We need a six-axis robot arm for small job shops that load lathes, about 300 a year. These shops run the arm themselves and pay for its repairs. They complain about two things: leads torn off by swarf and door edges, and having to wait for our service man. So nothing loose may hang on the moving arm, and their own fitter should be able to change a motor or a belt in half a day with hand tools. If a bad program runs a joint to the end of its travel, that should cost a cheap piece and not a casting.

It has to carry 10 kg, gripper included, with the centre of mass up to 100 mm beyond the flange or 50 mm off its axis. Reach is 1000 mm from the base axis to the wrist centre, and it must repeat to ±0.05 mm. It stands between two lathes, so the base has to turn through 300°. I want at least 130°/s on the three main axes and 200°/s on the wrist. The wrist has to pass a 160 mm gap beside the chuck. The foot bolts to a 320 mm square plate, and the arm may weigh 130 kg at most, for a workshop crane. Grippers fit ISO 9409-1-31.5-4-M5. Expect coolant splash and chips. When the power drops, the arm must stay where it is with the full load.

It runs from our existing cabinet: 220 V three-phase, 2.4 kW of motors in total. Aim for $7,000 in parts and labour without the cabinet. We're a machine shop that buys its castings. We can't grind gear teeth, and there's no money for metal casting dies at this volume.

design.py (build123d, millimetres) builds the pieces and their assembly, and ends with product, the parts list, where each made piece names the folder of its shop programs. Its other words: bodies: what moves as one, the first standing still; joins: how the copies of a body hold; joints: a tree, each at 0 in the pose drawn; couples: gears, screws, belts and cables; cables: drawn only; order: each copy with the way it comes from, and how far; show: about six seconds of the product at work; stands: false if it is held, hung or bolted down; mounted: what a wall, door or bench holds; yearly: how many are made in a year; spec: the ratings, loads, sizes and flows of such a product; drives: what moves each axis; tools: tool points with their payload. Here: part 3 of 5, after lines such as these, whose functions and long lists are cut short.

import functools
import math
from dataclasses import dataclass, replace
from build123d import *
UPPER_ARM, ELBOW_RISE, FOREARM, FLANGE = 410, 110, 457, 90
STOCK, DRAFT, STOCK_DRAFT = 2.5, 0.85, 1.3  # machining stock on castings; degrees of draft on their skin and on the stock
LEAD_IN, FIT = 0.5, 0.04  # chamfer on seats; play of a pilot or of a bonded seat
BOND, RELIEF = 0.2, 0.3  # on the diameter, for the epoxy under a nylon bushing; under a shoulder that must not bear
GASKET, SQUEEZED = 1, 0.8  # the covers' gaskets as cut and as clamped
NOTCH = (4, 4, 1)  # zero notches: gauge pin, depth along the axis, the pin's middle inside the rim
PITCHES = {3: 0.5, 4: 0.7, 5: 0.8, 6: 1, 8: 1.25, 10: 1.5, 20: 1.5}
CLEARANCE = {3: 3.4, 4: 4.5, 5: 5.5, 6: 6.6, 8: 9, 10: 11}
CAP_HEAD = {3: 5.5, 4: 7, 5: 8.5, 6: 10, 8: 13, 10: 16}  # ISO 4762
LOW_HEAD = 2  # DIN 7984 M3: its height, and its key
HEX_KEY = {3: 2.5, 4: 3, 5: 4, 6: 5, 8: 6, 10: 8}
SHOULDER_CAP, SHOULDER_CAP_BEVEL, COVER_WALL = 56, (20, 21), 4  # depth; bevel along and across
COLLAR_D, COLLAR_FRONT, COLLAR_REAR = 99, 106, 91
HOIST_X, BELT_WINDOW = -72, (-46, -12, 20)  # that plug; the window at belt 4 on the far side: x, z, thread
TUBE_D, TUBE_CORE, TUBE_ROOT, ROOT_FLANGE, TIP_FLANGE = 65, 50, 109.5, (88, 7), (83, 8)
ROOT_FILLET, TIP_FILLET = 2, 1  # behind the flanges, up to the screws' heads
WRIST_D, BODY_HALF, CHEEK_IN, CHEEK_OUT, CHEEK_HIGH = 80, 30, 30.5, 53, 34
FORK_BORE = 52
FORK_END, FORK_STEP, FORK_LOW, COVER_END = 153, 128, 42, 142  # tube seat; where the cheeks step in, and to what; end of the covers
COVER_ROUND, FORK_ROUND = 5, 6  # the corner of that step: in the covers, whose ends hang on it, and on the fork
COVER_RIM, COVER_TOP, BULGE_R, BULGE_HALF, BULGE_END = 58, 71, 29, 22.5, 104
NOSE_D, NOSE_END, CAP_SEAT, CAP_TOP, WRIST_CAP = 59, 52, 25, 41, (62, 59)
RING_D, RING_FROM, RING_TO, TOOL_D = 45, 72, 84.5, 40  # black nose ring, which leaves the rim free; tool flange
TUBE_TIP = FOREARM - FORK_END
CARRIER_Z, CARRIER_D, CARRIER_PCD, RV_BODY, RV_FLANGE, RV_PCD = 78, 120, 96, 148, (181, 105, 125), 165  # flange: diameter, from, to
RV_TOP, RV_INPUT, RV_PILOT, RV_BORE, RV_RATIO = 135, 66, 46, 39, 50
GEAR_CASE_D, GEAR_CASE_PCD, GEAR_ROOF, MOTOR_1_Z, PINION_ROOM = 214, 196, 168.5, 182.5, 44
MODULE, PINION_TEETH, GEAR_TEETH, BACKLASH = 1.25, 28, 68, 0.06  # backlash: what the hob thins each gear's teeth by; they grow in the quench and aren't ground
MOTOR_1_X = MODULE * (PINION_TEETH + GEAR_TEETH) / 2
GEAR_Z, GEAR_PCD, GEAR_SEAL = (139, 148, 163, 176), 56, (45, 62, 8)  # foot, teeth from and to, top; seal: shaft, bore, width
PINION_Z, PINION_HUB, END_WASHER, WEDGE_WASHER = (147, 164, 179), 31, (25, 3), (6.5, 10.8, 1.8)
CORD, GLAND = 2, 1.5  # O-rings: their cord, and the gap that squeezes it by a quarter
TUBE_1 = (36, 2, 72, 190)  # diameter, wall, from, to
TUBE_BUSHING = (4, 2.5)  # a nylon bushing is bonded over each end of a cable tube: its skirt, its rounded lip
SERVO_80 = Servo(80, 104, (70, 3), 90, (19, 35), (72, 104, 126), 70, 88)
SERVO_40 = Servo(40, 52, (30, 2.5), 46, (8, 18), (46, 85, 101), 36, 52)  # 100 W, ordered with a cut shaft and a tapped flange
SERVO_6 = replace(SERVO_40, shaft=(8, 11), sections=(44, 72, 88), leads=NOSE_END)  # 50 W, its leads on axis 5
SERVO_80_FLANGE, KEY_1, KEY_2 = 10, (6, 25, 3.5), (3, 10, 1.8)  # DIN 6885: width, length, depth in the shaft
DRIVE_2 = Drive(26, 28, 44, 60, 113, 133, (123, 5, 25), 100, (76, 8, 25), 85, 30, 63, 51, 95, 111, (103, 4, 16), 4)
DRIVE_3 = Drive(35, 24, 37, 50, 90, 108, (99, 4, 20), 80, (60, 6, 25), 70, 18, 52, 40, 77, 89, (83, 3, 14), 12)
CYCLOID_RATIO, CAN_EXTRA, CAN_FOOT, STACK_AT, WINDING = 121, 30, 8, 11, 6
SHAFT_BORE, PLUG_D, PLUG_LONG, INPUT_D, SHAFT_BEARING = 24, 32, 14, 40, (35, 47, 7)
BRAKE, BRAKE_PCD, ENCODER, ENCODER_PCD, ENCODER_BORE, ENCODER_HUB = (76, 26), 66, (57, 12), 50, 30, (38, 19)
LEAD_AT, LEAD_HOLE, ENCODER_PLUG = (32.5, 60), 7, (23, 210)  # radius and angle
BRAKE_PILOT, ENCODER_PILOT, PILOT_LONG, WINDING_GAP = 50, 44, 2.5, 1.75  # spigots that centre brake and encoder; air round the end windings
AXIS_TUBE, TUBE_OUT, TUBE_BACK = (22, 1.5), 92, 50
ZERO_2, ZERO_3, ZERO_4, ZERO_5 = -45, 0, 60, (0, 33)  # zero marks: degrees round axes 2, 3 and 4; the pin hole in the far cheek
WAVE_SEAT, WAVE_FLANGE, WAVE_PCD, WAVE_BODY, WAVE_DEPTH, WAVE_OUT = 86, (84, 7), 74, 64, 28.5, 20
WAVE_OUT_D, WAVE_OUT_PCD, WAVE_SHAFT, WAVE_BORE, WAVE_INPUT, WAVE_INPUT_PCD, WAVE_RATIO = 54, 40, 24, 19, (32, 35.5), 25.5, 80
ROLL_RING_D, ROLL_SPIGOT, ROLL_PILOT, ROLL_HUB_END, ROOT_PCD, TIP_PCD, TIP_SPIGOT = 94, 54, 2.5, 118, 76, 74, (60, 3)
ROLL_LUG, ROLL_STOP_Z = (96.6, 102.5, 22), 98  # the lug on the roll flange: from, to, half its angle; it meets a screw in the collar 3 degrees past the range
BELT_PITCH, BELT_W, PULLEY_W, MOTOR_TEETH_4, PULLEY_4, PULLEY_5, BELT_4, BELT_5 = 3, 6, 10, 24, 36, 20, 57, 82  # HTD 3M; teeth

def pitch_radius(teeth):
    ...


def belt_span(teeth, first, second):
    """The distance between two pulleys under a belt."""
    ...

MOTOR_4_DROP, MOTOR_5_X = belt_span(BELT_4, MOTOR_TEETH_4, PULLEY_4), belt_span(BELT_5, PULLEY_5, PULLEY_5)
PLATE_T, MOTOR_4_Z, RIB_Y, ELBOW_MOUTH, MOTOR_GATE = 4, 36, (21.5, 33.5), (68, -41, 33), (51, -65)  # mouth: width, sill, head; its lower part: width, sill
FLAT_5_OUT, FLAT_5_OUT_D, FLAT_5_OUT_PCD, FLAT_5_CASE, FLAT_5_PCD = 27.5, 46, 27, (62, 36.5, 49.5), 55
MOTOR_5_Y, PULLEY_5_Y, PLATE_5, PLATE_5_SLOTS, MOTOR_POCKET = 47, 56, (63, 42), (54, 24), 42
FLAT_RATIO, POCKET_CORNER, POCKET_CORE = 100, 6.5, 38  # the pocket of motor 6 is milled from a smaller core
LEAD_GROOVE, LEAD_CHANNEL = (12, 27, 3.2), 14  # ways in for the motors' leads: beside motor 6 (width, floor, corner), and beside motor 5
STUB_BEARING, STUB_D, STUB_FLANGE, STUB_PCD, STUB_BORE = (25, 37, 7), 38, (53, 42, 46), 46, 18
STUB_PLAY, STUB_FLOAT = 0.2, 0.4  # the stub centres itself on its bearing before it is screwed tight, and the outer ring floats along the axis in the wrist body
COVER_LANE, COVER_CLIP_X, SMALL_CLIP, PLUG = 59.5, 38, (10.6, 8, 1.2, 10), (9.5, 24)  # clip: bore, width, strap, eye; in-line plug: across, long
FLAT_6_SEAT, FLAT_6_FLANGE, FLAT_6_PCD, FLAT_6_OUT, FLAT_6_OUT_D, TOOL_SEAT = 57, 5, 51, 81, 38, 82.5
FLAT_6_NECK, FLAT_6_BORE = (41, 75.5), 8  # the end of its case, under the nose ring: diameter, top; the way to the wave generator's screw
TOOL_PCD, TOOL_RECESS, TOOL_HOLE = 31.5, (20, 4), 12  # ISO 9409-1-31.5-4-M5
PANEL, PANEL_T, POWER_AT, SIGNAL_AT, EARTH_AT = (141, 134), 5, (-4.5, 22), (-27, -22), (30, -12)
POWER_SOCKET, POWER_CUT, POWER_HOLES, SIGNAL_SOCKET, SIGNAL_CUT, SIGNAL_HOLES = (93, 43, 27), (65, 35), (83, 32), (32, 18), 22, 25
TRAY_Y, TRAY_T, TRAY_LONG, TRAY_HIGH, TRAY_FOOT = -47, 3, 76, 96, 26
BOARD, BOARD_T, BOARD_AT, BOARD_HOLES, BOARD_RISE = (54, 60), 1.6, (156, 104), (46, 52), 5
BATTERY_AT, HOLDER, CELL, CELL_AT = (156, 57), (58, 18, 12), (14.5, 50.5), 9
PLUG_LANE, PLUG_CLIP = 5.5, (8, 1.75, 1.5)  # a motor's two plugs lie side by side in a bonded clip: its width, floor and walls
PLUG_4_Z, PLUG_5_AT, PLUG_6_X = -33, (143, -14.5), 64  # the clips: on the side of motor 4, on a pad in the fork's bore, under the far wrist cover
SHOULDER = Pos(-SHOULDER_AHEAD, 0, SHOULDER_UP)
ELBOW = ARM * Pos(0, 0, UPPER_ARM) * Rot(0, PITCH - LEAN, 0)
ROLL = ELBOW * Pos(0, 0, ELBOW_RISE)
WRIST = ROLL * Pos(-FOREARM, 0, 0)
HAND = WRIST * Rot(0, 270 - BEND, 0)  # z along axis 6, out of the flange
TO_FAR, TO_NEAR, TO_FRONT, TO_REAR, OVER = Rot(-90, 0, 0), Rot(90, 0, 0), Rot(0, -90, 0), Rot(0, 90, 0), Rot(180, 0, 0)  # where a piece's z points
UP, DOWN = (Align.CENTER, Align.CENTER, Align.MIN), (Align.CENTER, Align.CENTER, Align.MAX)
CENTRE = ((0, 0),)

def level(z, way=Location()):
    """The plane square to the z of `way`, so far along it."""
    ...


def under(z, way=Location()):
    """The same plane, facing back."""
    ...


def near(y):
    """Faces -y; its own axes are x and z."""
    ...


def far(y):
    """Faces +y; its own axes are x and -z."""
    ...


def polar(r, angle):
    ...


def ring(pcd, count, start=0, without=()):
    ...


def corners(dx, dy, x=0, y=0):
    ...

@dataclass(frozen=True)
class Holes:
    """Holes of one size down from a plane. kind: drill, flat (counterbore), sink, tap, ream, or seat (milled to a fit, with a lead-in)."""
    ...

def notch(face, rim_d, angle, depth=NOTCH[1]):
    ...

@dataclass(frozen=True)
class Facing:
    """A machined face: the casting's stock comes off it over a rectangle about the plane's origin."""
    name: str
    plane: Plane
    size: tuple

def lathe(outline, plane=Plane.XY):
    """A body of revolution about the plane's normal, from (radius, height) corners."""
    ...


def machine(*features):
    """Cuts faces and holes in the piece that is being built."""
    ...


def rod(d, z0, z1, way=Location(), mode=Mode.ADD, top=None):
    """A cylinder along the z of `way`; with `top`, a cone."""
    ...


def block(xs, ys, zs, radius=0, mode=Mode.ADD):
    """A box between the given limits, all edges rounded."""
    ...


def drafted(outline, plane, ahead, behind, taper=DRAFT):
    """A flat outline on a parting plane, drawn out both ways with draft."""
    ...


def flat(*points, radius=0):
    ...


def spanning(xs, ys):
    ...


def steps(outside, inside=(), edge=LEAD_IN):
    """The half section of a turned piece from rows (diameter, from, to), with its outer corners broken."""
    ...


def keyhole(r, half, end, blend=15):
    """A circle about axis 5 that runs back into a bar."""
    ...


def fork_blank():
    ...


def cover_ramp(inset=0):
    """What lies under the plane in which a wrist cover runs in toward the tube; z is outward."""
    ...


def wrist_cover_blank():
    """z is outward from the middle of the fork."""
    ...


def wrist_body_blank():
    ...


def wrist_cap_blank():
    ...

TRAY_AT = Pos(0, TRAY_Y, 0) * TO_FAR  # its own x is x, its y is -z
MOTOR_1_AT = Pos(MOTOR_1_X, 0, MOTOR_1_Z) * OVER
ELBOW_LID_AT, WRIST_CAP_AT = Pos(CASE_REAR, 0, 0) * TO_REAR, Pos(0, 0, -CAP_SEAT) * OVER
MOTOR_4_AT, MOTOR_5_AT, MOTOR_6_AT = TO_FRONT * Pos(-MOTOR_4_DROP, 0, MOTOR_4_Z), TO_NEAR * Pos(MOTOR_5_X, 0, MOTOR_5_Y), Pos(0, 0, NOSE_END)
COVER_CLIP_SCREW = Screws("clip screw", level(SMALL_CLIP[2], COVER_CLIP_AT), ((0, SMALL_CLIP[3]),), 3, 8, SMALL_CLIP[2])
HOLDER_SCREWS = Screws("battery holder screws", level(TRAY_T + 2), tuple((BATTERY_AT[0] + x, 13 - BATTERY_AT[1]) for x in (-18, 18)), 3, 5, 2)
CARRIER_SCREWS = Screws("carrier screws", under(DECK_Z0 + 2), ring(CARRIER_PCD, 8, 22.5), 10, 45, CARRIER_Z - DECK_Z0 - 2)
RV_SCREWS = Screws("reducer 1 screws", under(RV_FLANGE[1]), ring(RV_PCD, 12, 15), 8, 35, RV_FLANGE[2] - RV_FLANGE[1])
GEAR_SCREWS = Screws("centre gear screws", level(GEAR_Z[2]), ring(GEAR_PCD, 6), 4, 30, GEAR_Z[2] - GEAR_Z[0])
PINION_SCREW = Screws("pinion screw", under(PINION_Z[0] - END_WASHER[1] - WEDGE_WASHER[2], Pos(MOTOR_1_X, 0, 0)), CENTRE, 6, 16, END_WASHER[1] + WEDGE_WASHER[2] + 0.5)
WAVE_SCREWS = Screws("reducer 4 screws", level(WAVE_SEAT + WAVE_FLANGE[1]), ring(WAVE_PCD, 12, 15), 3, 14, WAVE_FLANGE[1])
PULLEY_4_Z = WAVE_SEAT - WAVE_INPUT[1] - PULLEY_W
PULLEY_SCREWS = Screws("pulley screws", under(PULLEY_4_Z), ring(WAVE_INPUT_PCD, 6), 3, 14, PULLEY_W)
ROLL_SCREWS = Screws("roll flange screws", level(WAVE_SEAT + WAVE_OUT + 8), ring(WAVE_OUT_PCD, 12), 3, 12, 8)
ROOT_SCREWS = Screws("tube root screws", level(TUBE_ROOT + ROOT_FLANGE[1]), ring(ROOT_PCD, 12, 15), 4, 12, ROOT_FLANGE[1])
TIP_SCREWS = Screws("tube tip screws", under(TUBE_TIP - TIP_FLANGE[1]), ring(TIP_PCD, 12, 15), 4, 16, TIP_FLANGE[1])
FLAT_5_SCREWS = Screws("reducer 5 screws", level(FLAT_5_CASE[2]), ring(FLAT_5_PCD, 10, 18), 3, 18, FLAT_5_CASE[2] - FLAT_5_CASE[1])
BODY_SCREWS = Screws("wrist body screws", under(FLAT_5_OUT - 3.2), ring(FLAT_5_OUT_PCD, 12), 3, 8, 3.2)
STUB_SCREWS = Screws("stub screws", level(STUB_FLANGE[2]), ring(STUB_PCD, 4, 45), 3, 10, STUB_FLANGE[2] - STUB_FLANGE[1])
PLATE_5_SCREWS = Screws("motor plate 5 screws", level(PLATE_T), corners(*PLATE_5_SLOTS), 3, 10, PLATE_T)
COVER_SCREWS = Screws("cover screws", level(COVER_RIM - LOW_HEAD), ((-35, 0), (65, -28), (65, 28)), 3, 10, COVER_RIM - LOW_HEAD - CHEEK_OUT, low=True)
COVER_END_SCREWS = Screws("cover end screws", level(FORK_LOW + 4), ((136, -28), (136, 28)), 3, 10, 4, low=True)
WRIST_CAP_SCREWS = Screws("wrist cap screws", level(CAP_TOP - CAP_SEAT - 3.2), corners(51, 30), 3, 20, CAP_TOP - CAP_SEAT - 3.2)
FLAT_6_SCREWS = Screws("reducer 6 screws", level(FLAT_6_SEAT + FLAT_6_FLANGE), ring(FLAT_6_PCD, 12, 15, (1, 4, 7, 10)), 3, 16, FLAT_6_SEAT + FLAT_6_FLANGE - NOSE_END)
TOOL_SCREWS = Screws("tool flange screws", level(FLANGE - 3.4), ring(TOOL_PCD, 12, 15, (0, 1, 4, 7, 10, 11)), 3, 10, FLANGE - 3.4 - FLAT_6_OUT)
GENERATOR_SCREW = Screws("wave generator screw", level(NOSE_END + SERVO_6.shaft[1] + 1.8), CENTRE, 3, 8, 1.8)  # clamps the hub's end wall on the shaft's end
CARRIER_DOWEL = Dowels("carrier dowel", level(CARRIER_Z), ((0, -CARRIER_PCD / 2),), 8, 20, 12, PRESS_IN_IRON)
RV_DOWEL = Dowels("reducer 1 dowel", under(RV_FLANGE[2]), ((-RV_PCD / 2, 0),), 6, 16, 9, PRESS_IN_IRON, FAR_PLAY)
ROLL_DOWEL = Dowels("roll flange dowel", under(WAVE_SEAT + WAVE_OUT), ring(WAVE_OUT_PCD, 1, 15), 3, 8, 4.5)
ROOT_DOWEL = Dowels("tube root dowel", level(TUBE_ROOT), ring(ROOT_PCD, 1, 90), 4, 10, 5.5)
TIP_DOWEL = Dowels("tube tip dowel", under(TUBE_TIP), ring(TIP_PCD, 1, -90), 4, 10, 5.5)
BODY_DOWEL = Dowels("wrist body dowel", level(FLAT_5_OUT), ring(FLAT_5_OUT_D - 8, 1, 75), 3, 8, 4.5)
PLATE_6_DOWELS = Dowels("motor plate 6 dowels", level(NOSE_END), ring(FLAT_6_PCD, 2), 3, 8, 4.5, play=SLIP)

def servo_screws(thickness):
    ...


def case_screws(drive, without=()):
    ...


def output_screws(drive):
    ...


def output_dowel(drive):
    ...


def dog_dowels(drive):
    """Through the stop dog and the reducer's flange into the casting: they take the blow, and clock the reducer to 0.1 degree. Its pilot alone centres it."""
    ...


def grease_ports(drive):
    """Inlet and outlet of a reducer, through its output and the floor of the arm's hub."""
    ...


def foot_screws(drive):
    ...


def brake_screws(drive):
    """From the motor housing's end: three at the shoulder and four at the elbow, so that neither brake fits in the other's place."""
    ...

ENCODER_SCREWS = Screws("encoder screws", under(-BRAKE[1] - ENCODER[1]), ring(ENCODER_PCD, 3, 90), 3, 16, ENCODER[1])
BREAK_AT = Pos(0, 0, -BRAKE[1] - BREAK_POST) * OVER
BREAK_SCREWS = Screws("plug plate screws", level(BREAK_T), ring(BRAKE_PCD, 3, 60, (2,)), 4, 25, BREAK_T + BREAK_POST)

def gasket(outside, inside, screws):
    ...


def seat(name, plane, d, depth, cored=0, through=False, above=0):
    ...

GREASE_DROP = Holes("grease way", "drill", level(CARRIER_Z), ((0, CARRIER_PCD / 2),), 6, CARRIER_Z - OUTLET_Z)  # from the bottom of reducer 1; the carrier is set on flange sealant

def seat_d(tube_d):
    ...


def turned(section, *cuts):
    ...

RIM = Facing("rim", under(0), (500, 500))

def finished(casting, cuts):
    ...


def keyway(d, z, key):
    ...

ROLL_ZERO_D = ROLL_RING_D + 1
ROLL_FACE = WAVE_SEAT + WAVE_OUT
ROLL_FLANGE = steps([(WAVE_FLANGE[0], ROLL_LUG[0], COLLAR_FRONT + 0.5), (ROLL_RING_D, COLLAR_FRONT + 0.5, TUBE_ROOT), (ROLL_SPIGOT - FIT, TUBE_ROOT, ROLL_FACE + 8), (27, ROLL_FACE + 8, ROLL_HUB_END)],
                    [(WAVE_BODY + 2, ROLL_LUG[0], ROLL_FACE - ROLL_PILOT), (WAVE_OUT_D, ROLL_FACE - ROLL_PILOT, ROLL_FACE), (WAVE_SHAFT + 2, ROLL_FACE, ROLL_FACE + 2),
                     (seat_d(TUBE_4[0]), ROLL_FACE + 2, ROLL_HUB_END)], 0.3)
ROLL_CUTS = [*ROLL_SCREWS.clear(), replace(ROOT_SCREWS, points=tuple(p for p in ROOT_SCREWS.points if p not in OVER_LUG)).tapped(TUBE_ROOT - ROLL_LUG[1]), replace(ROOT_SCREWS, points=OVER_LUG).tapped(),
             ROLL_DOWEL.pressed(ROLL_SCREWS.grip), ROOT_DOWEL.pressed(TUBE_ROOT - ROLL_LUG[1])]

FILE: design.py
ROLL_NOTCH = notch(under(COLLAR_FRONT + 0.5), ROLL_ZERO_D, -ZERO_4, TUBE_ROOT - COLLAR_FRONT)


def make_roll_flange():
    with BuildPart() as flange:
        add(lathe(ROLL_FLANGE))
        with BuildSketch(level(ROLL_LUG[1])):  # of the skirt's end only the stop lug stays
            Circle(ROLL_RING_D / 2)
            Polygon((0, 0), polar(ROLL_RING_D, 270 - ROLL_LUG[2]), polar(ROLL_RING_D, 270 + ROLL_LUG[2]), align=None, mode=Mode.SUBTRACT)
        extrude(amount=ROLL_LUG[0] - ROLL_LUG[1], mode=Mode.SUBTRACT)
        machine(*ROLL_CUTS, ROLL_NOTCH)
    return flange.part


FOREARM_SECTION = steps([(ROOT_FLANGE[0], TUBE_ROOT, TUBE_ROOT + ROOT_FLANGE[1]), (TUBE_D, TUBE_ROOT + ROOT_FLANGE[1], TUBE_TIP - TIP_FLANGE[1]), (TIP_FLANGE[0], TUBE_TIP - TIP_FLANGE[1], TUBE_TIP),
                         (TIP_SPIGOT[0] - FIT, TUBE_TIP, TUBE_TIP + TIP_SPIGOT[1])], [(ROLL_SPIGOT, TUBE_ROOT, TUBE_ROOT + 6), (TUBE_CORE, TUBE_ROOT + 6, TUBE_TIP + TIP_SPIGOT[1])])
FOREARM_CUTS = [*ROOT_SCREWS.clear(), *TIP_SCREWS.clear(), ROOT_DOWEL.slipped(ROOT_FLANGE[1]), TIP_DOWEL.slipped(TIP_FLANGE[1])]


def make_forearm_tube():
    with BuildPart() as tube:
        add(lathe(FOREARM_SECTION))
        for end, radius in ((0, ROOT_FILLET), (-1, TIP_FILLET)):
            fillet(tube.edges().filter_by(GeomType.CIRCLE).filter_by(lambda e: abs(e.radius - TUBE_D / 2) < 0.01).sort_by(Axis.Z)[end], radius)
        machine(*FOREARM_CUTS)
    return tube.part


# ======== Wrist

TUBE_IN_FORK = Pos(FOREARM, 0, 0) * TO_FRONT
PLATE_5_RECESS, RECESS_5_AT = (PLATE_5[0] + 16, PLATE_5[1] + 3, 5), 5  # long, wide, corner; set back, so that it opens into the step
FORK_CUTS = [
    *(Facing("cheek", level(CHEEK_OUT, way * Pos(45, 0, 0)), (200, 90)) for way in (TO_NEAR, TO_FAR)),
    *(Facing("step", level(FORK_LOW, way * Pos(FORK_STEP + 10, 0, 0)), (20, 90)) for way in (TO_NEAR, TO_FAR)),
    *(Facing("land", under(CHEEK_IN, way), (WRIST_D, WRIST_D)) for way in (TO_NEAR, TO_FAR)),
    Facing("tube seat", level(FORK_END, TO_REAR), (90, 90)),
    seat("reducer 5 seat", near(-CHEEK_OUT), FLAT_5_CASE[0], CHEEK_OUT - FLAT_5_CASE[1], FLAT_5_OUT_D - 4),
    Holes("room for reducer 5's output", "flat", near(-FLAT_5_CASE[1]), CENTRE, FLAT_5_OUT_D + 1, FLAT_5_CASE[1] - CHEEK_IN, True, cored=FLAT_5_OUT_D - 4),
    Holes("room for the stub's flange", "flat", far(CHEEK_OUT), CENTRE, STUB_FLANGE[0] + 1, CHEEK_OUT - STUB_FLANGE[1], cored=STUB_D - 5),
    seat("stub seat", far(STUB_FLANGE[1]), STUB_D, STUB_FLANGE[1] - CHEEK_IN, STUB_D - 5, True),
    seat("tube register", level(FORK_END, TO_REAR), TIP_SPIGOT[0], TIP_SPIGOT[1] + 1, FORK_BORE),
    COVER_CLIP_SCREW.tapped(), FLAT_5_SCREWS.moved(TO_NEAR).tapped(FLAT_5_CASE[1] - CHEEK_IN), STUB_SCREWS.moved(TO_FAR).tapped(STUB_FLANGE[1] - CHEEK_IN), PLATE_5_SCREWS.moved(MOTOR_5_AT).tapped(), TIP_SCREWS.moved(TUBE_IN_FORK).tapped(),
    TIP_DOWEL.moved(TUBE_IN_FORK).pressed(), Holes("zero pin hole", "ream", far(CHEEK_OUT), ((ZERO_5[0], -ZERO_5[1]),), NOTCH[0], CHEEK_OUT - CHEEK_IN + STOCK + 1, True),
    *(screws.moved(way).tapped() for screws in (COVER_SCREWS, COVER_END_SCREWS) for way in (TO_NEAR, TO_FAR))]

@functools.cache
def fork_room():
    """The tunnel of motor 5, the way of the leads, and the rough bores in the cheeks."""
    with BuildPart() as room:
        extrude(near(CHEEK_OUT + 10) * flat(*corners(MOTOR_POCKET + 2, MOTOR_POCKET + 1, MOTOR_5_X), radius=6), amount=2 * CHEEK_OUT + 20, dir=(0, -1, 0))
        rod(FORK_BORE, MOTOR_5_X + 10, FORK_END + 10, TO_REAR)
        block((PLUG_5_AT[0] - 9, PLUG_5_AT[0] + 5.5), (-FORK_BORE, PLUG_5_AT[1]), (-30, 30), 1, Mode.SUBTRACT)  # pad of the plug clip
        block((MOTOR_5_X, FORK_STEP - 5), (0, CHEEK_OUT + 10), (-12, 12), 4)
        block((MOTOR_5_X, FORK_STEP - 5), (-CHEEK_OUT - 10, 10), (-LEAD_CHANNEL / 2, LEAD_CHANNEL / 2), 4)  # the leads of motor 5 slide in here
        rod(FLAT_5_OUT_D - 4, 0, CHEEK_OUT + 10, TO_NEAR)
        rod(STUB_D - 5, 0, CHEEK_OUT + 10, TO_FAR)
    return room.part


def make_wrist_fork():
    with BuildPart() as fork:
        add(fork_blank())
        add(fork_room(), mode=Mode.SUBTRACT)
        with BuildSketch() as shoulders:  # of the steps
            add([spanning((FORK_STEP, FORK_STEP + 20), (FORK_LOW, CHEEK_OUT)), spanning((FORK_STEP - 20, FORK_STEP + 20), (CHEEK_OUT, CHEEK_OUT + 5))])
            fillet(shoulders.vertices().sort_by_distance((FORK_STEP, CHEEK_OUT))[0], FORK_ROUND)
            mirror(about=Plane.XZ)
        extrude(amount=45, both=True, mode=Mode.SUBTRACT)
        with BuildSketch(level(MOTOR_5_Y, TO_NEAR * Pos(MOTOR_5_X + RECESS_5_AT, 0, 0))):
            RectangleRounded(*PLATE_5_RECESS)
        extrude(amount=15, mode=Mode.SUBTRACT)
        machine(*FORK_CUTS)
    return fork.part


COVER_STEP = FORK_STEP + 0.3  # a flat gasket can't follow the step: the wrist covers are bedded on the cheeks in silicone flange sealant, which fills this gap
COVER_CUTS = [Facing("end seat", under(FORK_LOW + SQUEEZED), (400, 100)), *COVER_SCREWS.clear(COVER_RIM - CHEEK_OUT - COVER_SCREWS.grip), *COVER_END_SCREWS.clear(6)]


@functools.cache
def wrist_cover_casting():
    wall = 3.5
    with BuildPart() as cover:
        add(wrist_cover_blank())
        with BuildPart(mode=Mode.SUBTRACT):
            extrude(level(CHEEK_OUT - STOCK) * keyhole(BULGE_R - 1, BULGE_HALF - 1, FORK_STEP - 2, 9), amount=COVER_TOP - wall - CHEEK_OUT + STOCK, taper=25)
            add(cover_ramp(wall + 0.3), mode=Mode.INTERSECT)
    return cover.part


def make_wrist_cover():
    with BuildPart() as cover:
        add(wrist_cover_casting())
        with BuildSketch(near(0)) as cheek:  # seat on the cheek
            add(spanning((-50, COVER_STEP), (FORK_LOW - 5, CHEEK_OUT)))
            fillet(cheek.vertices().sort_by_distance((COVER_STEP, CHEEK_OUT))[0], COVER_ROUND)
        extrude(amount=50, both=True, mode=Mode.SUBTRACT)
        machine(*COVER_CUTS)
    return cover.part


COVER_GASKET = spanning((COVER_STEP, COVER_END - 1), (0.5 - CHEEK_HIGH, CHEEK_HIGH - 0.5)), None, COVER_END_SCREWS


def make_wrist_cover_gasket():
    """A strip under the cover's end, so that the cheek is its only hard seat."""
    return gasket(*COVER_GASKET)


STUB = steps([(STUB_BEARING[0] + 0.01, BODY_HALF - STUB_BEARING[2], BODY_HALF), (STUB_BEARING[0] + 3, BODY_HALF, BODY_HALF + 1.5),
              (STUB_D - STUB_PLAY, BODY_HALF + 1.5, STUB_FLANGE[1]), STUB_FLANGE],
             [(STUB_BORE, BODY_HALF - STUB_BEARING[2], STUB_FLANGE[2])])


def make_wrist_stub():
    return turned(STUB, *STUB_SCREWS.clear())


BODY_CUTS = [
    *(Facing("side", level(BODY_HALF, way), (WRIST_D + 4, WRIST_D + 4)) for way in (TO_NEAR, TO_FAR)),
    Facing("nose", level(NOSE_END), (70, 70)), Facing("cap seat", under(-CAP_SEAT), (90, 90)),
    seat("reducer 5 pilot", near(-BODY_HALF), FLAT_5_OUT_D, BODY_HALF - FLAT_5_OUT),
    seat("bearing seat", far(BODY_HALF), STUB_BEARING[1], STUB_BEARING[2] + STUB_FLOAT),
    Holes("way of the leads", "flat", far(BODY_HALF - STUB_BEARING[2] - STUB_FLOAT), CENTRE, STUB_BEARING[1] - 3, BODY_HALF - STUB_BEARING[2] - STUB_FLOAT - MOTOR_POCKET / 2, True),
    *BODY_SCREWS.moved(TO_NEAR).clear(FLAT_5_OUT - BODY_SCREWS.grip - MOTOR_POCKET / 2 + 1.5), FLAT_6_SCREWS.tapped(), WRIST_CAP_SCREWS.moved(WRIST_CAP_AT).tapped(),
    BODY_DOWEL.moved(TO_NEAR).pressed(FLAT_5_OUT - MOTOR_POCKET / 2), PLATE_6_DOWELS.pressed(),
    Holes("zero pin hole", "ream", far(BODY_HALF), (ZERO_5[::-1],), NOTCH[0], 6),  # in line with the fork's when the wrist is straight
    notch(level(NOSE_END), NOSE_D, 90)]  # of axis 6: for a gauge that is pinned in the tool flange's dowel hole
GROOVE_END = 10 - STUB_BEARING[1] / 2


def wrist_body_room():
    """The core through the pocket of motor 6."""
    with BuildPart() as room:
        extrude(level(-CAP_SEAT - 10) * flat(*corners(POCKET_CORE, POCKET_CORE), radius=POCKET_CORNER), amount=NOSE_END + CAP_SEAT + 20, dir=(0, 0, 1))
    return room.part


def make_wrist_body():
    """Motor 6 slides in from the cap's side, its leads in the groove, before the stub with its bearing is threaded over them."""
    pocket, (wide, floor, corner) = flat(*corners(MOTOR_POCKET, MOTOR_POCKET), radius=POCKET_CORNER), LEAD_GROOVE
    with BuildPart() as body:
        add(wrist_body_blank())
        machine(*BODY_CUTS)
        extrude(level(-CAP_SEAT) * pocket, amount=NOSE_END + CAP_SEAT, dir=(0, 0, 1), mode=Mode.SUBTRACT)
        add(drafted(flat(*corners(*[MOTOR_POCKET + 2 * LEAD_IN] * 2), radius=POCKET_CORNER + LEAD_IN), level(-CAP_SEAT), 2 * LEAD_IN, 0, 45), mode=Mode.SUBTRACT)
        extrude(level(-CAP_SEAT) * flat(*corners(wide, floor, 0, floor / 2), radius=corner), amount=CAP_SEAT + GROOVE_END, dir=(0, 0, 1), mode=Mode.SUBTRACT)
    return body.part


WRIST_CAP_CUTS = [RIM, *WRIST_CAP_SCREWS.clear(CAP_TOP - CAP_SEAT - WRIST_CAP_SCREWS.grip)]


@functools.cache
def wrist_cap_casting():
    with BuildPart() as cap:
        add(wrist_cap_blank())
        with BuildPart(mode=Mode.SUBTRACT) as room:
            add(drafted(flat(*corners(MOTOR_POCKET + 1, MOTOR_POCKET + 5), radius=8), level(-STOCK), CAP_TOP - CAP_SEAT - COVER_WALL + STOCK, 0, 3))
            fillet(room.edges().group_by(Axis.Z)[-1], 2)
    return cap.part


def make_wrist_cap():
    return finished(wrist_cap_casting(), WRIST_CAP_CUTS)


WRIST_GASKET = flat(*corners(WRIST_CAP[0] - 0.4, WRIST_CAP[1] - 0.4), radius=4), flat(*corners(MOTOR_POCKET + 1, MOTOR_POCKET + 5), radius=POCKET_CORNER), WRIST_CAP_SCREWS


def make_wrist_cap_gasket():
    return gasket(*WRIST_GASKET)


PLATE_6_T = FLAT_6_SEAT - NOSE_END
PLATE_6 = steps([(NOSE_D, 0, PLATE_6_T)], [(SERVO_40.pilot[0], 0, PLATE_6_T)])
PLATE_6_CUTS = [*servo_screws(PLATE_6_T).clear(), Holes("reducer 6 screws", "drill", level(PLATE_6_T), FLAT_6_SCREWS.points, CLEARANCE[3], PLATE_6_T, True),
                PLATE_6_DOWELS.moved(MOTOR_6_AT.inverse()).slipped(PLATE_6_T)]


def make_motor_plate_6():
    return turned(PLATE_6, *PLATE_6_CUTS)


NOSE_RING = steps([(RING_D, RING_FROM, RING_TO)], [(FLAT_6_NECK[0] + 1, RING_FROM, FLAT_6_NECK[1] + 2), (FLAT_6_OUT_D, FLAT_6_NECK[1] + 2, FLAT_6_OUT), (TOOL_HOLE, FLAT_6_OUT, TOOL_SEAT), (TOOL_D + FIT / 2, TOOL_SEAT, RING_TO)], 0.3)
NOSE_RING_CUTS = [Holes("tool flange screws", "drill", level(TOOL_SEAT), TOOL_SCREWS.points, CLEARANCE[3], TOOL_SEAT - FLAT_6_OUT, True)]


def make_nose_ring():
    return turned(NOSE_RING, *NOSE_RING_CUTS)


TOOL_FLANGE = steps([(TOOL_D - FIT / 2, TOOL_SEAT, FLANGE)], [(TOOL_HOLE, TOOL_SEAT, FLANGE - TOOL_RECESS[1]), (TOOL_RECESS[0], FLANGE - TOOL_RECESS[1], FLANGE)])
TOOL_CUTS = [*replace(TOOL_SCREWS, grip=TOOL_SCREWS.seat.origin.Z - TOOL_SEAT).clear(FLANGE - TOOL_SCREWS.seat.origin.Z),
             Holes("tool threads", "tap", level(FLANGE), ring(TOOL_PCD, 4, 45), 5, FLANGE - TOOL_SEAT, True),
             Holes("tool dowel", "ream", level(FLANGE), ring(TOOL_PCD, 1), 5, FLANGE - TOOL_SEAT, True)]


def make_tool_flange():  # to ISO 9409-1-31.5-4-M5; a tool centres in the recess or on the rim, which the nose ring holds only at its rear
    return turned(TOOL_FLANGE, *TOOL_CUTS)



RUN = 0.9  # on the diameter, between the parts of a bought unit that turn in each other


@functools.cache
def make_screw(m, length, sunk=False, low=False):
    """ISO 4762; ISO 10642 if sunk, DIN 7984 if low."""
    r, tip, high = m / 2, 0.6 * PITCHES[m], LOW_HEAD if low else m
    head = [(r, -0.62 * m), (1.12 * m, 0), (0, 0)] if sunk else [(r, 0), (CAP_HEAD[m] / 2, 0), (CAP_HEAD[m] / 2, high - 0.1 * m), (CAP_HEAD[m] / 2 - 0.1 * m, high), (0, high)]
    with BuildPart() as screw:
        add(lathe([(0, -length), (r - tip, -length), (r, tip - length), *head]))
        with BuildSketch(level(head[-1][1])):
            RegularPolygon((2 if sunk or low else HEX_KEY[m]) / 2, 6, major_radius=False)
        extrude(amount=-0.5 * m, mode=Mode.SUBTRACT)
    return screw.part


def make_set_screw(m, length):
    """ISO 4026."""
    with BuildPart() as screw:
        add(lathe([(0, -length), (m / 2 - 0.5, -length), (m / 2, 0.5 - length), (m / 2, 0), (0, 0)]))
        with BuildSketch():
            RegularPolygon(m / 4, 6, major_radius=False)
        extrude(amount=-0.4 * length, mode=Mode.SUBTRACT)
    return screw.part


def make_window_plug():
    r = BELT_WINDOW[2] / 2
    with BuildPart() as plug:
        add(lathe([(0, -6), (r - 1, -6), (r, -5), (r, 0), (r + 2, 0), (r + 2, 2), (r + 1, 3), (0, 3)]))
        with BuildSketch(level(3)):
            RegularPolygon(4, 6, major_radius=False)
        extrude(amount=-4, mode=Mode.SUBTRACT)
    return plug.part


@functools.cache
def make_dowel(d, length):
    """ISO 8734, m6."""
    return lathe(steps([(d + (0.01 if d > 6 else 0.005), 0, length)], edge=0.1 * d))


def threads(*sets):
    """The tapped holes of a bought part, as product lists them."""
    return [{"male": False, "d": h.d, "pitch": PITCHES[h.d], "from": xyz(h.plane.from_local_coords((x, y, 0))), "to": xyz(h.plane.from_local_coords((x, y, -h.depth)))} for h in sets for x, y in h.points]


def xyz(vector):
    return [round(v, 3) for v in vector]


def sleeve(bore, outside, z0, z1, edge=0.3):
    return lathe(steps([(outside, z0, z1)], [(bore, z0, z1)], edge))


def make_stub_bushing():
    """z = 0 under its collar; its barb snaps behind the stub's end."""
    end = BODY_HALF - STUB_BEARING[2] - STUB_FLANGE[2]
    r = STUB_BORE / 2
    return lathe([(r - 1, end - 1.6), (r - 0.3, end - 1.6), (r + 0.4, end - 0.05), (r - 0.05, end - 0.05), (r - 0.05, 0), (r + 2, 0), (r + 2, 1), (r - 0.5, 1), (r - 1, 0.5)])


def make_tube_bushing(d, wall, collar=0):
    """z = 0 on the tube's end; its lip is flared, so that the leads never meet the steel."""
    (skirt, lip), bore, outside = TUBE_BUSHING, d / 2 - wall, d / 2 + 1
    grip, rim = (seat_d(d) - FIT + BOND) / 2, collar / 2 or outside
    with BuildPart() as bushing:
        with BuildSketch(Plane.XZ) as section:
            Polygon((bore, 0), (grip, 0), (grip, -skirt), (outside, -skirt), *[(outside, 0.5), (rim, 0.5)] * bool(collar), (rim, lip), (bore, lip), align=None)
            fillet([v for v in section.vertices() if (v.X, v.Y) == (bore, lip)], 0.8 * lip)
        revolve(axis=Axis.Z)
    return bushing.part


def make_key(key):
    with BuildPart() as bar:
        with BuildSketch():
            SlotOverall(key[1] - 0.02, key[0] - 0.02)
        extrude(amount=key[0])
    return bar.part


def make_o_ring(bore):
    with BuildPart() as seal:
        Torus(bore / 2 + CORD / 2, CORD / 2)
    return seal.part


def o_ring_groove(d, z):
    add(sleeve(d - 2 * GLAND, d + 1, z - 0.7 * CORD, z + 0.7 * CORD, 0), mode=Mode.SUBTRACT)


def make_lip_seal():
    """Type A, its open side toward +z."""
    r, h, w = GEAR_SEAL[0] / 2, (GEAR_SEAL[1] - GEAR_SEAL[0]) / 2, GEAR_SEAL[2]
    case = [(0.93, 0), (1, 0.1), (1, 0.9), (0.93, 1), (0.76, 1), (0.72, 0.28)]
    lip = [(0.3, 0.28), (0.3, 0.95), (0.23, 0.95), (0, 0.72), (0.2, 0.28), (0.22, 0)]
    return lathe([*((r + a * h, b * w) for a, b in case), *((r + a * w, b * w) for a, b in lip)])


def ball_row(size, play=0, mode=Mode.ADD):
    with Locations((0, 0, size[2] / 2)):
        Torus((size[0] + size[1]) / 4, 0.27 * (size[1] - size[0]) / 2 + play, mode=mode)


def make_bearing_inner(size, balls=False):
    with BuildPart() as inner:
        add(sleeve(size[0], size[0] + 3.8, 0, size[2]))
        if balls:
            ball_row(size)
    return inner.part


def make_bearing_outer(size, balls=False):
    with BuildPart() as outer:
        add(sleeve(size[0] + 4, size[1], 0, size[2]))
        if balls:
            ball_row(size, 0.05, Mode.SUBTRACT)
    return outer.part


def make_grease_nipple():
    """DIN 71412 A, M6."""
    with BuildPart() as nipple:
        add(lathe([(0, -5.5), (3, -5.5), (3, 4), (2.2, 6), (3.25, 8.5), (1.5, 10.5), (0, 10.5)]))
        with BuildSketch():
            RegularPolygon(3.5, 6, major_radius=False)
        extrude(amount=3)
    return nipple.part


def make_clip(bore, wide, strap, eye, m):
    with BuildPart() as clip:
        with BuildSketch(Plane.YZ):
            with Locations((0, bore / 2 + strap)):
                Circle(bore / 2 + strap)
            Rectangle(eye, strap, align=(Align.MIN, Align.MIN))
            with Locations((0, bore / 2 + strap)):
                Circle(bore / 2, mode=Mode.SUBTRACT)
        extrude(amount=wide / 2, both=True)
        rod(wide, 0, strap, Pos(0, eye))
        rod(CLEARANCE[m], 0, strap, Pos(0, eye), Mode.SUBTRACT)
    return clip.part


def make_plug(lead, panel=0):
    """A mated pair of housings along z, in line or with two barbs for a panel; the lead is drawn unbroken through it."""
    across, long = PLUG
    with BuildPart() as plug:
        extrude(level(-long / 2) * flat(*corners(across, across), radius=1.5), amount=long / 2, dir=(0, 0, 1))
        extrude(flat(*corners(across - 1.5, across - 1.5), radius=1), amount=long / 2, dir=(0, 0, 1))
        if panel:
            with BuildSketch(Plane.XZ):
                Polygon((-across / 2 + 0.25, panel + 0.05), (across / 2 - 0.25, panel + 0.05), (across / 2 - 1, panel + 4), (1 - across / 2, panel + 4), align=None)
            extrude(amount=1.5, both=True)
        rod(lead + 0.4, -long / 2, long / 2, mode=Mode.SUBTRACT)
    return plug.part


def make_plug_clip():
    """On its adhesive foot; the plugs lie along x."""
    (wide, floor, wall), half = PLUG_CLIP, PLUG[0] / 2
    jaw = [(half, floor), (half, floor + 8.7), (half - 0.65, floor + 9.35), (half - 0.15, floor + 10.2)]
    with BuildPart() as clip:
        with BuildSketch(Plane.YZ):
            Rectangle(2 * (PLUG_LANE + half + wall), jaw[-1][1], align=(Align.CENTER, Align.MIN))
            with Locations((-PLUG_LANE, 0), (PLUG_LANE, 0)):
                Polygon(*jaw, *[(-y, z) for y, z in jaw[::-1]], align=None, mode=Mode.SUBTRACT)
        extrude(amount=wide / 2, both=True)
    return clip.part


def make_power_socket():
    """Heavy-duty bulkhead housing 10B with its insert."""
    long, wide, high = POWER_SOCKET
    with BuildPart() as socket:
        extrude(flat(*corners(long, wide), radius=4), amount=4)
        extrude(flat(*corners(long - 20, wide - 2), radius=5), amount=high)
        extrude(flat(*corners(POWER_CUT[0] - 2, POWER_CUT[1] - 2), radius=2), amount=-PANEL_T - 16)
        extrude(level(high) * flat(*corners(long - 28, wide - 10), radius=2), amount=-12, mode=Mode.SUBTRACT)
        with Locations((0, 0, high - 12)), GridLocations(8, 4.5, 7, 6):
            Cylinder(0.8, 9, align=UP)
        machine(Holes("fixing holes", "drill", level(4), corners(*POWER_HOLES), CLEARANCE[4], 4, True))
    return socket.part


def make_signal_socket():
    """M23 flange socket."""
    side, high = SIGNAL_SOCKET
    with BuildPart() as socket:
        extrude(flat(*corners(side, side), radius=3), amount=3)
        rod(23, 3, high)
        rod(SIGNAL_CUT - 1, -PANEL_T - 8, 0)
        rod(19, high - 9, high, mode=Mode.SUBTRACT)
        with Locations(*((x, y, high - 9) for x, y in ring(13, 11) + ring(6, 6))):
            Cylinder(0.5, 7, align=UP)
        machine(Holes("fixing holes", "drill", level(3), corners(SIGNAL_HOLES, SIGNAL_HOLES), CLEARANCE[3], 3, True))
    return socket.part


def make_nut():
    """ISO 4032 M5."""
    with BuildPart() as nut:
        with BuildSketch():
            RegularPolygon(4, 6, major_radius=False)
            Circle(2.5, mode=Mode.SUBTRACT)
        extrude(amount=4.7)
    return nut.part


def make_earth_lug():
    with BuildPart() as lug:
        add(sleeve(5.3, 10, 0, 1, 0))
        block((-16, -4), (-2, 2), (0, 1))
        rod(4, 10, 20, Pos(0, 0, 2.01) * TO_FRONT)
    return lug.part


def make_battery_holder():
    long, wide, high = HOLDER
    with BuildPart() as holder:
        Box(long, wide, high, align=UP)
        block((-23, 23), (0, 17), (0, 2))
        rod(CELL[0] + 0.2, -CELL[1] / 2, CELL[1] / 2, Pos(0, 0, CELL_AT) * TO_REAR, Mode.SUBTRACT)
        machine(*HOLDER_SCREWS.moved(Pos(-BATTERY_AT[0], BATTERY_AT[1], -TRAY_T)).clear())
    return holder.part


def make_cell():
    return lathe([(0, 0), (CELL[0] / 2, 0), (CELL[0] / 2, CELL[1] - 1), (2.5, CELL[1] - 1), (2.5, CELL[1]), (0, CELL[1])])


# Reducer 1, in the base's frame: the carrier stands, the case turns with the turret.
RV_CARRIER_THREADS, RV_INPUT_THREADS = [CARRIER_SCREWS.tapped()], [GEAR_SCREWS.tapped()]


def make_reducer_1_carrier():
    top = RV_FLANGE[2]
    return turned(steps([(CARRIER_D - 0.03, CARRIER_Z, top)], [(seat_d(TUBE_1[0]), CARRIER_Z, CARRIER_Z + 20), (50 + RUN, CARRIER_Z + 20, top)]), *RV_CARRIER_THREADS,
                  CARRIER_DOWEL.slipped(), Holes("grease way", "drill", level(top), GREASE_DROP.points, GREASE_DROP.d, top - CARRIER_Z, True))


def make_reducer_1_case():
    d, low, high = RV_FLANGE
    with BuildPart() as case:
        add(lathe(steps([(RV_BODY, CARRIER_Z + 7, low), (d, low, high), (RV_BODY - 2 * FIT, high, RV_TOP)], [(CARRIER_D + RUN, CARRIER_Z + 7, high + 0.3), (RV_INPUT + RUN, high + 0.3, RV_TOP)])))
        o_ring_groove(RV_BODY, high + 5)
        machine(*RV_SCREWS.clear(), RV_DOWEL.slipped())
    return case.part


def make_reducer_1_input():
    low, step = CARRIER_Z + 20.5, RV_FLANGE[2] + 0.5
    return turned(steps([(50, low, step), (RV_INPUT, step, GEAR_Z[0]), (RV_PILOT - 0.02, GEAR_Z[0], GEAR_Z[0] + 3)], [(RV_BORE, low, GEAR_Z[0] + 3)]), *RV_INPUT_THREADS)


# Servo motors: the flange's face is z = 0, the shaft points to +z, the leads leave toward +x.
def servo_threads(servo):
    return [servo_screws(PLATE_T).tapped()] if servo.frame == SERVO_40.frame else []


def servo_section(servo, z0, z1):
    with BuildSketch(level(z0)) as section:
        Rectangle(servo.frame, servo.frame)
        Circle(servo.corner_d / 2, mode=Mode.INTERSECT)
        if servo is SERVO_80 and z1 < 0:  # channels for the screws
            with Locations(*ring(servo.pcd + 8, 4, 45)):
                Circle(10, mode=Mode.SUBTRACT)
    extrude(section.sketch, amount=z1 - z0)


def make_servo_stator(servo):
    flange = SERVO_80_FLANGE
    with BuildPart() as stator:
        servo_section(servo, -flange, 0)
        servo_section(servo, -servo.sections[0], -flange)
        rod(servo.pilot[0] - 0.02, 0, servo.pilot[1])
        rod(servo.frame / 2 + RUN, -servo.sections[0], -flange, mode=Mode.SUBTRACT)
        rod(servo.shaft[0] * 1.25 + RUN, -flange, servo.pilot[1], mode=Mode.SUBTRACT)
        machine(*servo_threads(servo) or [Holes("flange holes", "drill", level(0), ring(servo.pcd, 4, 45), CLEARANCE[6], flange, True)])
    return stator.part


def make_servo_brake(servo):
    front, back = -servo.sections[0], -servo.sections[1]
    with BuildPart() as brake:
        servo_section(servo, back, front)
        rod(servo.shaft[0] + RUN, back, front, mode=Mode.SUBTRACT)
        rod(0.7 * servo.frame + RUN, back + 4.5, back + 8.5, mode=Mode.SUBTRACT)
        block((servo.frame / 2 - 1, servo.frame / 2 + (10 if servo is SERVO_80 else 0.5)), (-servo.frame / 5, servo.frame / 5), (-servo.leads - 6, -servo.leads + 6))  # plugs, or the gland of flying leads
    return brake.part


def make_servo_encoder(servo):
    front, back = -servo.sections[1], -servo.sections[2]
    with BuildPart() as encoder:
        rod(servo.encoder_d, back, front)
        chamfer(encoder.edges().sort_by(Axis.Z)[0], 2)
        rod(0.6 * servo.encoder_d + RUN, front - 8, front, mode=Mode.SUBTRACT)
        if servo is SERVO_80:  # keyed socket
            block((servo.encoder_d / 2 - 3, servo.encoder_d / 2 + 8), (-8, 8), (back + 4, back + 16))
    return encoder.part


ROTOR_80_THREADS, ROTOR_6_THREADS = [PINION_SCREW.moved(MOTOR_1_AT.inverse()).tapped()], [GENERATOR_SCREW.moved(MOTOR_6_AT.inverse()).tapped()]
PINION_KEY_Z = MOTOR_1_Z - (PINION_Z[0] + PINION_Z[2]) / 2


def make_servo_rotor(servo):
    (d, long), (core, brake, _) = servo.shaft, servo.sections
    disc, code = 0.7 * servo.frame, 0.6 * servo.encoder_d
    collar = MOTOR_1_Z - PINION_Z[2] if servo is SERVO_80 else servo.pilot[1]
    with BuildPart() as rotor:
        add(lathe(steps([(code, -brake - 6, -brake - 4), (d, -brake - 4, 5 - brake), (disc, 5 - brake, 8 - brake), (d, 8 - brake, 1 - core), (servo.frame / 2, 1 - core, -11), (1.25 * d, -11, collar), (d - 0.01, collar, long)])))
        if servo is SERVO_80:
            keyway(d, PINION_KEY_Z, KEY_1)
            machine(*ROTOR_80_THREADS)
        else:
            block((d / 2 - 0.5, d), (-d, d), (collar + 0.3, long), mode=Mode.SUBTRACT)  # flat
            machine(*ROTOR_6_THREADS * (servo is SERVO_6))
    return rotor.part


def d_bore(z0, z1):
    """For the flatted shaft of a small motor."""
    d = SERVO_40.shaft[0]
    with BuildSketch(level(z0)) as bore:
        Circle(d / 2)
        with Locations((d - 0.48, 0)):
            Rectangle(d, d, mode=Mode.SUBTRACT)
    extrude(bore.sketch, amount=z1 - z0, mode=Mode.SUBTRACT)


# Hollow drives
def make_cycloid_case(drive):
    with BuildPart() as case:
        add(lathe(steps([(drive.stator_d, -3, 0), (drive.body_d - 0.03, 0, drive.seat), (drive.flange_d, drive.seat, drive.top), (drive.body_d - 1, drive.top, drive.top + 3)],
                        [(drive.stator_d - 8, -3, 0), (INPUT_D + RUN, 0, 13), (drive.out_d + RUN, 13, drive.top + 3)])))
        o_ring_groove(drive.body_d, drive.seat - 6)
        machine(*case_screws(drive).clear(), foot_screws(drive).tapped(), dog_dowels(drive).slipped(drive.top - drive.seat))
    return case.part


def make_cycloid_output(drive):
    return turned(steps([(drive.out_d - 0.03, 13.3, drive.out)], [(INPUT_D + RUN, 13.3, drive.out - 13), (seat_d(AXIS_TUBE[0]), drive.out - 13, drive.out)]), output_screws(drive).tapped(),
                  output_dowel(drive).slipped(), Holes("grease ways", "drill", level(drive.out), grease_ports(drive), 4, drive.out - 13.3, True))


def hub_keyway(z0, z1):
    block((0, PLUG_D / 2 + 1.4), (-KEY_2[0] / 2, KEY_2[0] / 2), (z0, z1), mode=Mode.SUBTRACT)


def make_cycloid_input(drive):
    with BuildPart() as shaft:
        add(lathe(steps([(INPUT_D, 0, drive.out - 13.5)], [(PLUG_D, 0, PLUG_LONG + 1), (SHAFT_BORE, PLUG_LONG + 1, drive.out - 13.5)])))
        hub_keyway(0, PLUG_LONG)
    return shaft.part


def make_stator(drive):
    with BuildPart() as stack:
        add(sleeve(drive.gap_d, drive.stator_d, -STACK_AT - drive.stack, -STACK_AT, 0))
        with Locations((0, 0, -STACK_AT)), PolarLocations(drive.gap_d / 2, 18):
            Box(2.4, 1.2, drive.stack, align=DOWN, mode=Mode.SUBTRACT)  # slot mouths
    return stack.part


def make_windings(drive):
    with BuildPart() as windings:
        for z in (-STACK_AT, -STACK_AT - drive.stack - WINDING):
            add(sleeve(drive.gap_d + 2.6, drive.stator_d - 5, z, z + WINDING, 1.2))
    return windings.part


def make_rotor(drive):
    with BuildPart() as rotor:
        add(sleeve(drive.rotor_bore, drive.gap_d - 1.2, -STACK_AT - drive.stack - 2, 2 - STACK_AT, 0))
        with Locations((0, 0, 2 - STACK_AT)), PolarLocations(drive.gap_d / 2, 20):
            Box(6, 0.5, drive.stack + 4, align=DOWN, mode=Mode.SUBTRACT)  # between the magnets
    return rotor.part


# Brake and encoder: z = 0 is the end of the motor housing.
BRAKE_THREADS = [ENCODER_SCREWS.tapped(), BREAK_SCREWS.moved(BREAK_AT).tapped()]


def make_brake(drive):
    (d, long), recess = BRAKE, -PILOT_LONG - 0.3
    with BuildPart() as brake:
        add(lathe(steps([(ENCODER_PILOT - 0.02, -long - PILOT_LONG, -long), (d, -long, 0)],
                        [(INPUT_D + RUN, -long - PILOT_LONG, -9.3), (54 + RUN, -9.3, -5.7), (INPUT_D + RUN, -5.7, recess), (BRAKE_PILOT, recess, 0)], 0.3)))
        with Locations(Rot(0, 0, LEAD_AT[1]) * Pos(LEAD_AT[0] + 6, 0, 0)):
            Box(12 + LEAD_HOLE, LEAD_HOLE + 2, long, align=DOWN, mode=Mode.SUBTRACT)  # channel for the motor's leads
        machine(*brake_screws(drive).clear(), *BRAKE_THREADS)
    return brake.part


def make_brake_disc():
    with BuildPart() as disc:
        add(lathe(steps([(INPUT_D, -BRAKE[1], -9), (54, -9, -6), (INPUT_D, -6, 0)], [(PLUG_D, -BRAKE[1], 0)])))
        hub_keyway(-BRAKE[1], 0)
    return disc.part


ENCODER_Z = -BRAKE[1] - ENCODER[1]
ENCODER_SET = Pos(ENCODER_HUB[0] / 2 - 0.01, 0, ENCODER_Z - 3.5) * TO_REAR
ENCODER_THREADS = [Holes("set screw", "tap", Plane(ENCODER_SET), CENTRE, 3, (ENCODER_HUB[0] - ENCODER_BORE) / 2, True, 0.5)]


def make_encoder():
    hub = ENCODER_HUB[0] + RUN
    with BuildPart() as encoder:
        add(lathe(steps([(ENCODER[0], ENCODER_Z, -BRAKE[1])], [(hub, ENCODER_Z, ENCODER_Z + 4.5), (ENCODER_PILOT, ENCODER_Z + 4.5, -BRAKE[1])], 0.3)))
        with Locations(Rot(0, 0, ENCODER_PLUG[1]) * Pos(ENCODER_PLUG[0] + 1, 0, ENCODER_Z)):
            Box(7, 12, 6, align=DOWN)  # keyed socket
        machine(*ENCODER_SCREWS.clear())
    return encoder.part

def make_encoder_ring():
    d, long = ENCODER_HUB
    low = -BRAKE[1] - long
    return turned(steps([(d, low, ENCODER_Z + 5), (43, ENCODER_Z + 5, ENCODER_Z + 7), (d, ENCODER_Z + 7, -BRAKE[1])], [(ENCODER_BORE, low, -BRAKE[1])]), *ENCODER_THREADS)


# Reducer 4, in the forearm's frame
WAVE_OUTPUT_THREADS, WAVE_INPUT_THREADS = [ROLL_SCREWS.tapped()], [PULLEY_SCREWS.tapped()]


def make_reducer_4_case():
    low, top, end = WAVE_SEAT - WAVE_DEPTH, WAVE_SEAT + WAVE_FLANGE[1], ROLL_FACE - ROLL_PILOT - 0.5
    return turned(steps([(WAVE_BODY - 0.02, low, WAVE_SEAT), (WAVE_FLANGE[0], WAVE_SEAT, top), (WAVE_BODY, top, end)], [(WAVE_SHAFT + RUN, low, WAVE_SEAT + 2), (WAVE_OUT_D + RUN, WAVE_SEAT + 2, end)]),
                  *WAVE_SCREWS.clear())


def make_reducer_4_output():
    return turned(steps([(WAVE_OUT_D - 0.02, WAVE_SEAT + 2.3, ROLL_FACE)], [(WAVE_SHAFT + RUN, WAVE_SEAT + 2.3, ROLL_FACE)], 0.2), *WAVE_OUTPUT_THREADS, ROLL_DOWEL.slipped())


def make_reducer_4_input():
    low, step = WAVE_SEAT - WAVE_INPUT[1], WAVE_SEAT - WAVE_DEPTH - 0.4
    return turned(steps([(WAVE_INPUT[0], low, step), (WAVE_SHAFT, step, ROLL_FACE + 1)], [(WAVE_BORE, low, ROLL_FACE + 1)]), *WAVE_INPUT_THREADS)


# Reducer 5: z outward through the near cheek
FLAT_5_THREADS = [BODY_SCREWS.tapped()]


def make_reducer_5_case():
    d, low, high = FLAT_5_CASE
    return turned(steps([(d - 0.02, low, high), (34, high, PULLEY_5_Y - 1)], [(FLAT_5_OUT_D + RUN, low, low + 6.3), (36, low + 6.3, high - 1.5), (12 + RUN, high - 1.5, PULLEY_5_Y - 1)]), *FLAT_5_SCREWS.clear())


def make_reducer_5_output():
    return turned(steps([(FLAT_5_OUT_D - 0.02, FLAT_5_OUT, FLAT_5_CASE[1] + 6)], edge=0.2), *FLAT_5_THREADS, BODY_DOWEL.slipped())


def make_reducer_5_input():
    d, low, top = SERVO_40.shaft[0], FLAT_5_CASE[1] + 6.5, PULLEY_5_Y + PULLEY_W
    with BuildPart() as shaft:
        add(lathe(steps([(35, low, low + 4.5), (12, low + 4.5, PULLEY_5_Y), (d - 0.01, PULLEY_5_Y, top)])))
        block((d / 2 - 0.5, d), (-d, d), (PULLEY_5_Y, top), mode=Mode.SUBTRACT)  # flat
    return shaft.part


# Reducer 6, in the hand's frame: its gear lies in the flange, its bearing in the neck, and its output spreads out beyond them
FLAT_6_THREADS = [TOOL_SCREWS.tapped(FLAT_6_OUT - FLAT_6_NECK[1] - 0.5)]


def make_reducer_6_case():
    low, top, (neck, end) = FLAT_6_SEAT - 2, FLAT_6_SEAT + FLAT_6_FLANGE, FLAT_6_NECK
    return turned(steps([(SERVO_6.pilot[0] - 0.02, low, FLAT_6_SEAT), (NOSE_D, FLAT_6_SEAT, top), (RING_D - 0.4, top, RING_FROM - 0.5), (neck, RING_FROM - 0.5, end)],
                        [(14 + RUN, low, FLAT_6_SEAT + 1), (36 + RUN, FLAT_6_SEAT + 1, top + 5.3), (20 + RUN, top + 5.3, end)], 0.3),
                  *replace(FLAT_6_SCREWS, grip=FLAT_6_FLANGE).clear())


def make_reducer_6_output():
    top, spread = FLAT_6_SEAT + FLAT_6_FLANGE, FLAT_6_NECK[1] + 0.5
    return turned(steps([(36, top + 1.5, top + 5), (20, top + 5, spread), (FLAT_6_OUT_D - 0.02, spread, FLAT_6_OUT)], [(14 + RUN, top + 1.5, top + 6.5), (FLAT_6_BORE, top + 6.5, FLAT_6_OUT)], 0.3), *FLAT_6_THREADS)


def make_reducer_6_input():
    low, disc, top = FLAT_6_SEAT - 2, FLAT_6_SEAT + 1.5, GENERATOR_SCREW.seat.origin.Z
    with BuildPart() as generator:
        add(lathe(steps([(14, low, disc), (35, disc, disc + 4.5), (14, disc + 4.5, top)])))
        d_bore(low, top - GENERATOR_SCREW.grip)
        machine(*GENERATOR_SCREW.clear())
    return generator.part


def make_sealing_cap():
    return lathe(steps([(FLAT_6_BORE + 1, -4, 0)]))


# Belts and pulleys, HTD 3M
PULLEY_SET = Pos(SERVO_40.shaft[0] / 2 + 3.5, 0, PULLEY_W / 2) * TO_REAR
PULLEY_THREADS = [Holes("set screw", "tap", Plane(PULLEY_SET), CENTRE, 3, 4, True, 15)]


def make_pulley(teeth, flanged, bolted=False):
    """One pulley of each belt has no flanges, so that the belt slides on."""
    r, rim = pitch_radius(teeth) - 0.4, (PULLEY_W - BELT_W) / 2 - 0.5
    with BuildPart() as pulley:
        with BuildSketch():
            Circle(r)
            with PolarLocations(r, teeth, start_angle=180 / teeth):
                SlotOverall(2.6, 2.1, mode=Mode.SUBTRACT)
        extrude(amount=PULLEY_W)
        for z in (0, PULLEY_W - rim) * flanged:
            rod(2 * r + 4, z, z + rim)
        if bolted:
            rod(WAVE_BORE, 0, PULLEY_W, mode=Mode.SUBTRACT)
            add(sleeve(WAVE_INPUT[0] + 0.02, 2 * r + 4, PULLEY_W, PULLEY_W + PILOT_LONG, 0))  # pilot
            machine(*PULLEY_SCREWS.moved(Pos(0, 0, -PULLEY_4_Z)).clear())
        else:
            d_bore(0, PULLEY_W)
            machine(*PULLEY_THREADS)
    return pulley.part


def make_belt(teeth, first, second):
    """Round two pulleys, the first at the origin and the second along x."""
    a, b, span = pitch_radius(first), pitch_radius(second), belt_span(teeth, first, second)
    touch = 90 + math.degrees(math.asin((b - a) / span))
    wrap, straight = a * math.radians(180 - touch), math.sqrt(span ** 2 - (b - a) ** 2)

    def tooth(s):
        """The middle of the tooth that lies so far along the belt from the back of the first pulley."""
        if s > teeth * BELT_PITCH / 2:
            x, y, _ = tooth(teeth * BELT_PITCH - s)
            return Vector(x, -y)
        if s > wrap + straight:
            return Vector(span, 0) + polar(b - 0.6, touch - math.degrees((s - wrap - straight) / b))
        return Vector(polar(a - 0.6, 180 - math.degrees(min(s, wrap) / a))) + polar(max(s - wrap, 0), touch - 90)

    with BuildPart() as belt:
        with BuildSketch(level((PULLEY_W - BELT_W) / 2)):
            for out, mode in ((0.8, Mode.ADD), (-0.4, Mode.SUBTRACT)):
                (x0, y0), (x1, y1) = polar(a + out, touch), polar(b + out, touch)
                with BuildLine():
                    ThreePointArc((x0, -y0), (-a - out, 0), (x0, y0))
                    Line((x0, y0), (span + x1, y1))
                    ThreePointArc((span + x1, y1), (span + b + out, 0), (span + x1, -y1))
                    Line((span + x1, -y1), (x0, -y0))
                make_face(mode=mode)
            with Locations(*(tooth((k + 0.5) * BELT_PITCH) for k in range(teeth))):
                Circle(0.9)
        extrude(amount=BELT_W)
    return belt.part


# ======== Where everything sits

DRIVES = {2: (DRIVE_2, SHOULDER * DRIVE_2.place, "turret"), 3: (DRIVE_3, ELBOW * DRIVE_3.place, "elbow")}  # axis: sizes, frame, the link that carries it
AT_2, AT_3 = DRIVES[2][1], DRIVES[3][1]
CAN_ENDS = {n: at * Pos(0, 0, -drive.can) for n, (drive, at, _) in DRIVES.items()}
AXIS_4, NEAR_CHEEK, FAR_CHEEK = ROLL * TO_FRONT, WRIST * TO_NEAR, WRIST * TO_FAR
MOTOR_1, MOTOR_4, MOTOR_5, MOTOR_6 = MOTOR_1_AT * Rot(0, 0, 180), ROLL * MOTOR_4_AT, WRIST * MOTOR_5_AT, HAND * MOTOR_6_AT * Rot(0, 0, 90)
PINION_AT = Pos(MOTOR_1_X, 0, 0) * Rot(0, 0, 180 / PINION_TEETH)
ROTOR_1 = PINION_AT * Pos(0, 0, MOTOR_1_Z) * OVER
INPUT_4 = AXIS_4 * Rot(0, 0, 180 / PULLEY_4)
MOTOR_PULLEY_4 = MOTOR_4 * Pos(0, 0, PULLEY_4_Z - MOTOR_4_Z)
WRIST_PULLEYS = NEAR_CHEEK * Pos(0, 0, PULLEY_5_Y), MOTOR_5 * Pos(0, 0, PULLEY_5_Y - MOTOR_5_Y)
BOARD_PLACE, HOLDER_PLACE = TRAY_AT * Pos(BOARD_AT[0], -BOARD_AT[1], TRAY_T + BOARD_RISE), TRAY_AT * Pos(BATTERY_AT[0], -BATTERY_AT[1], TRAY_T)
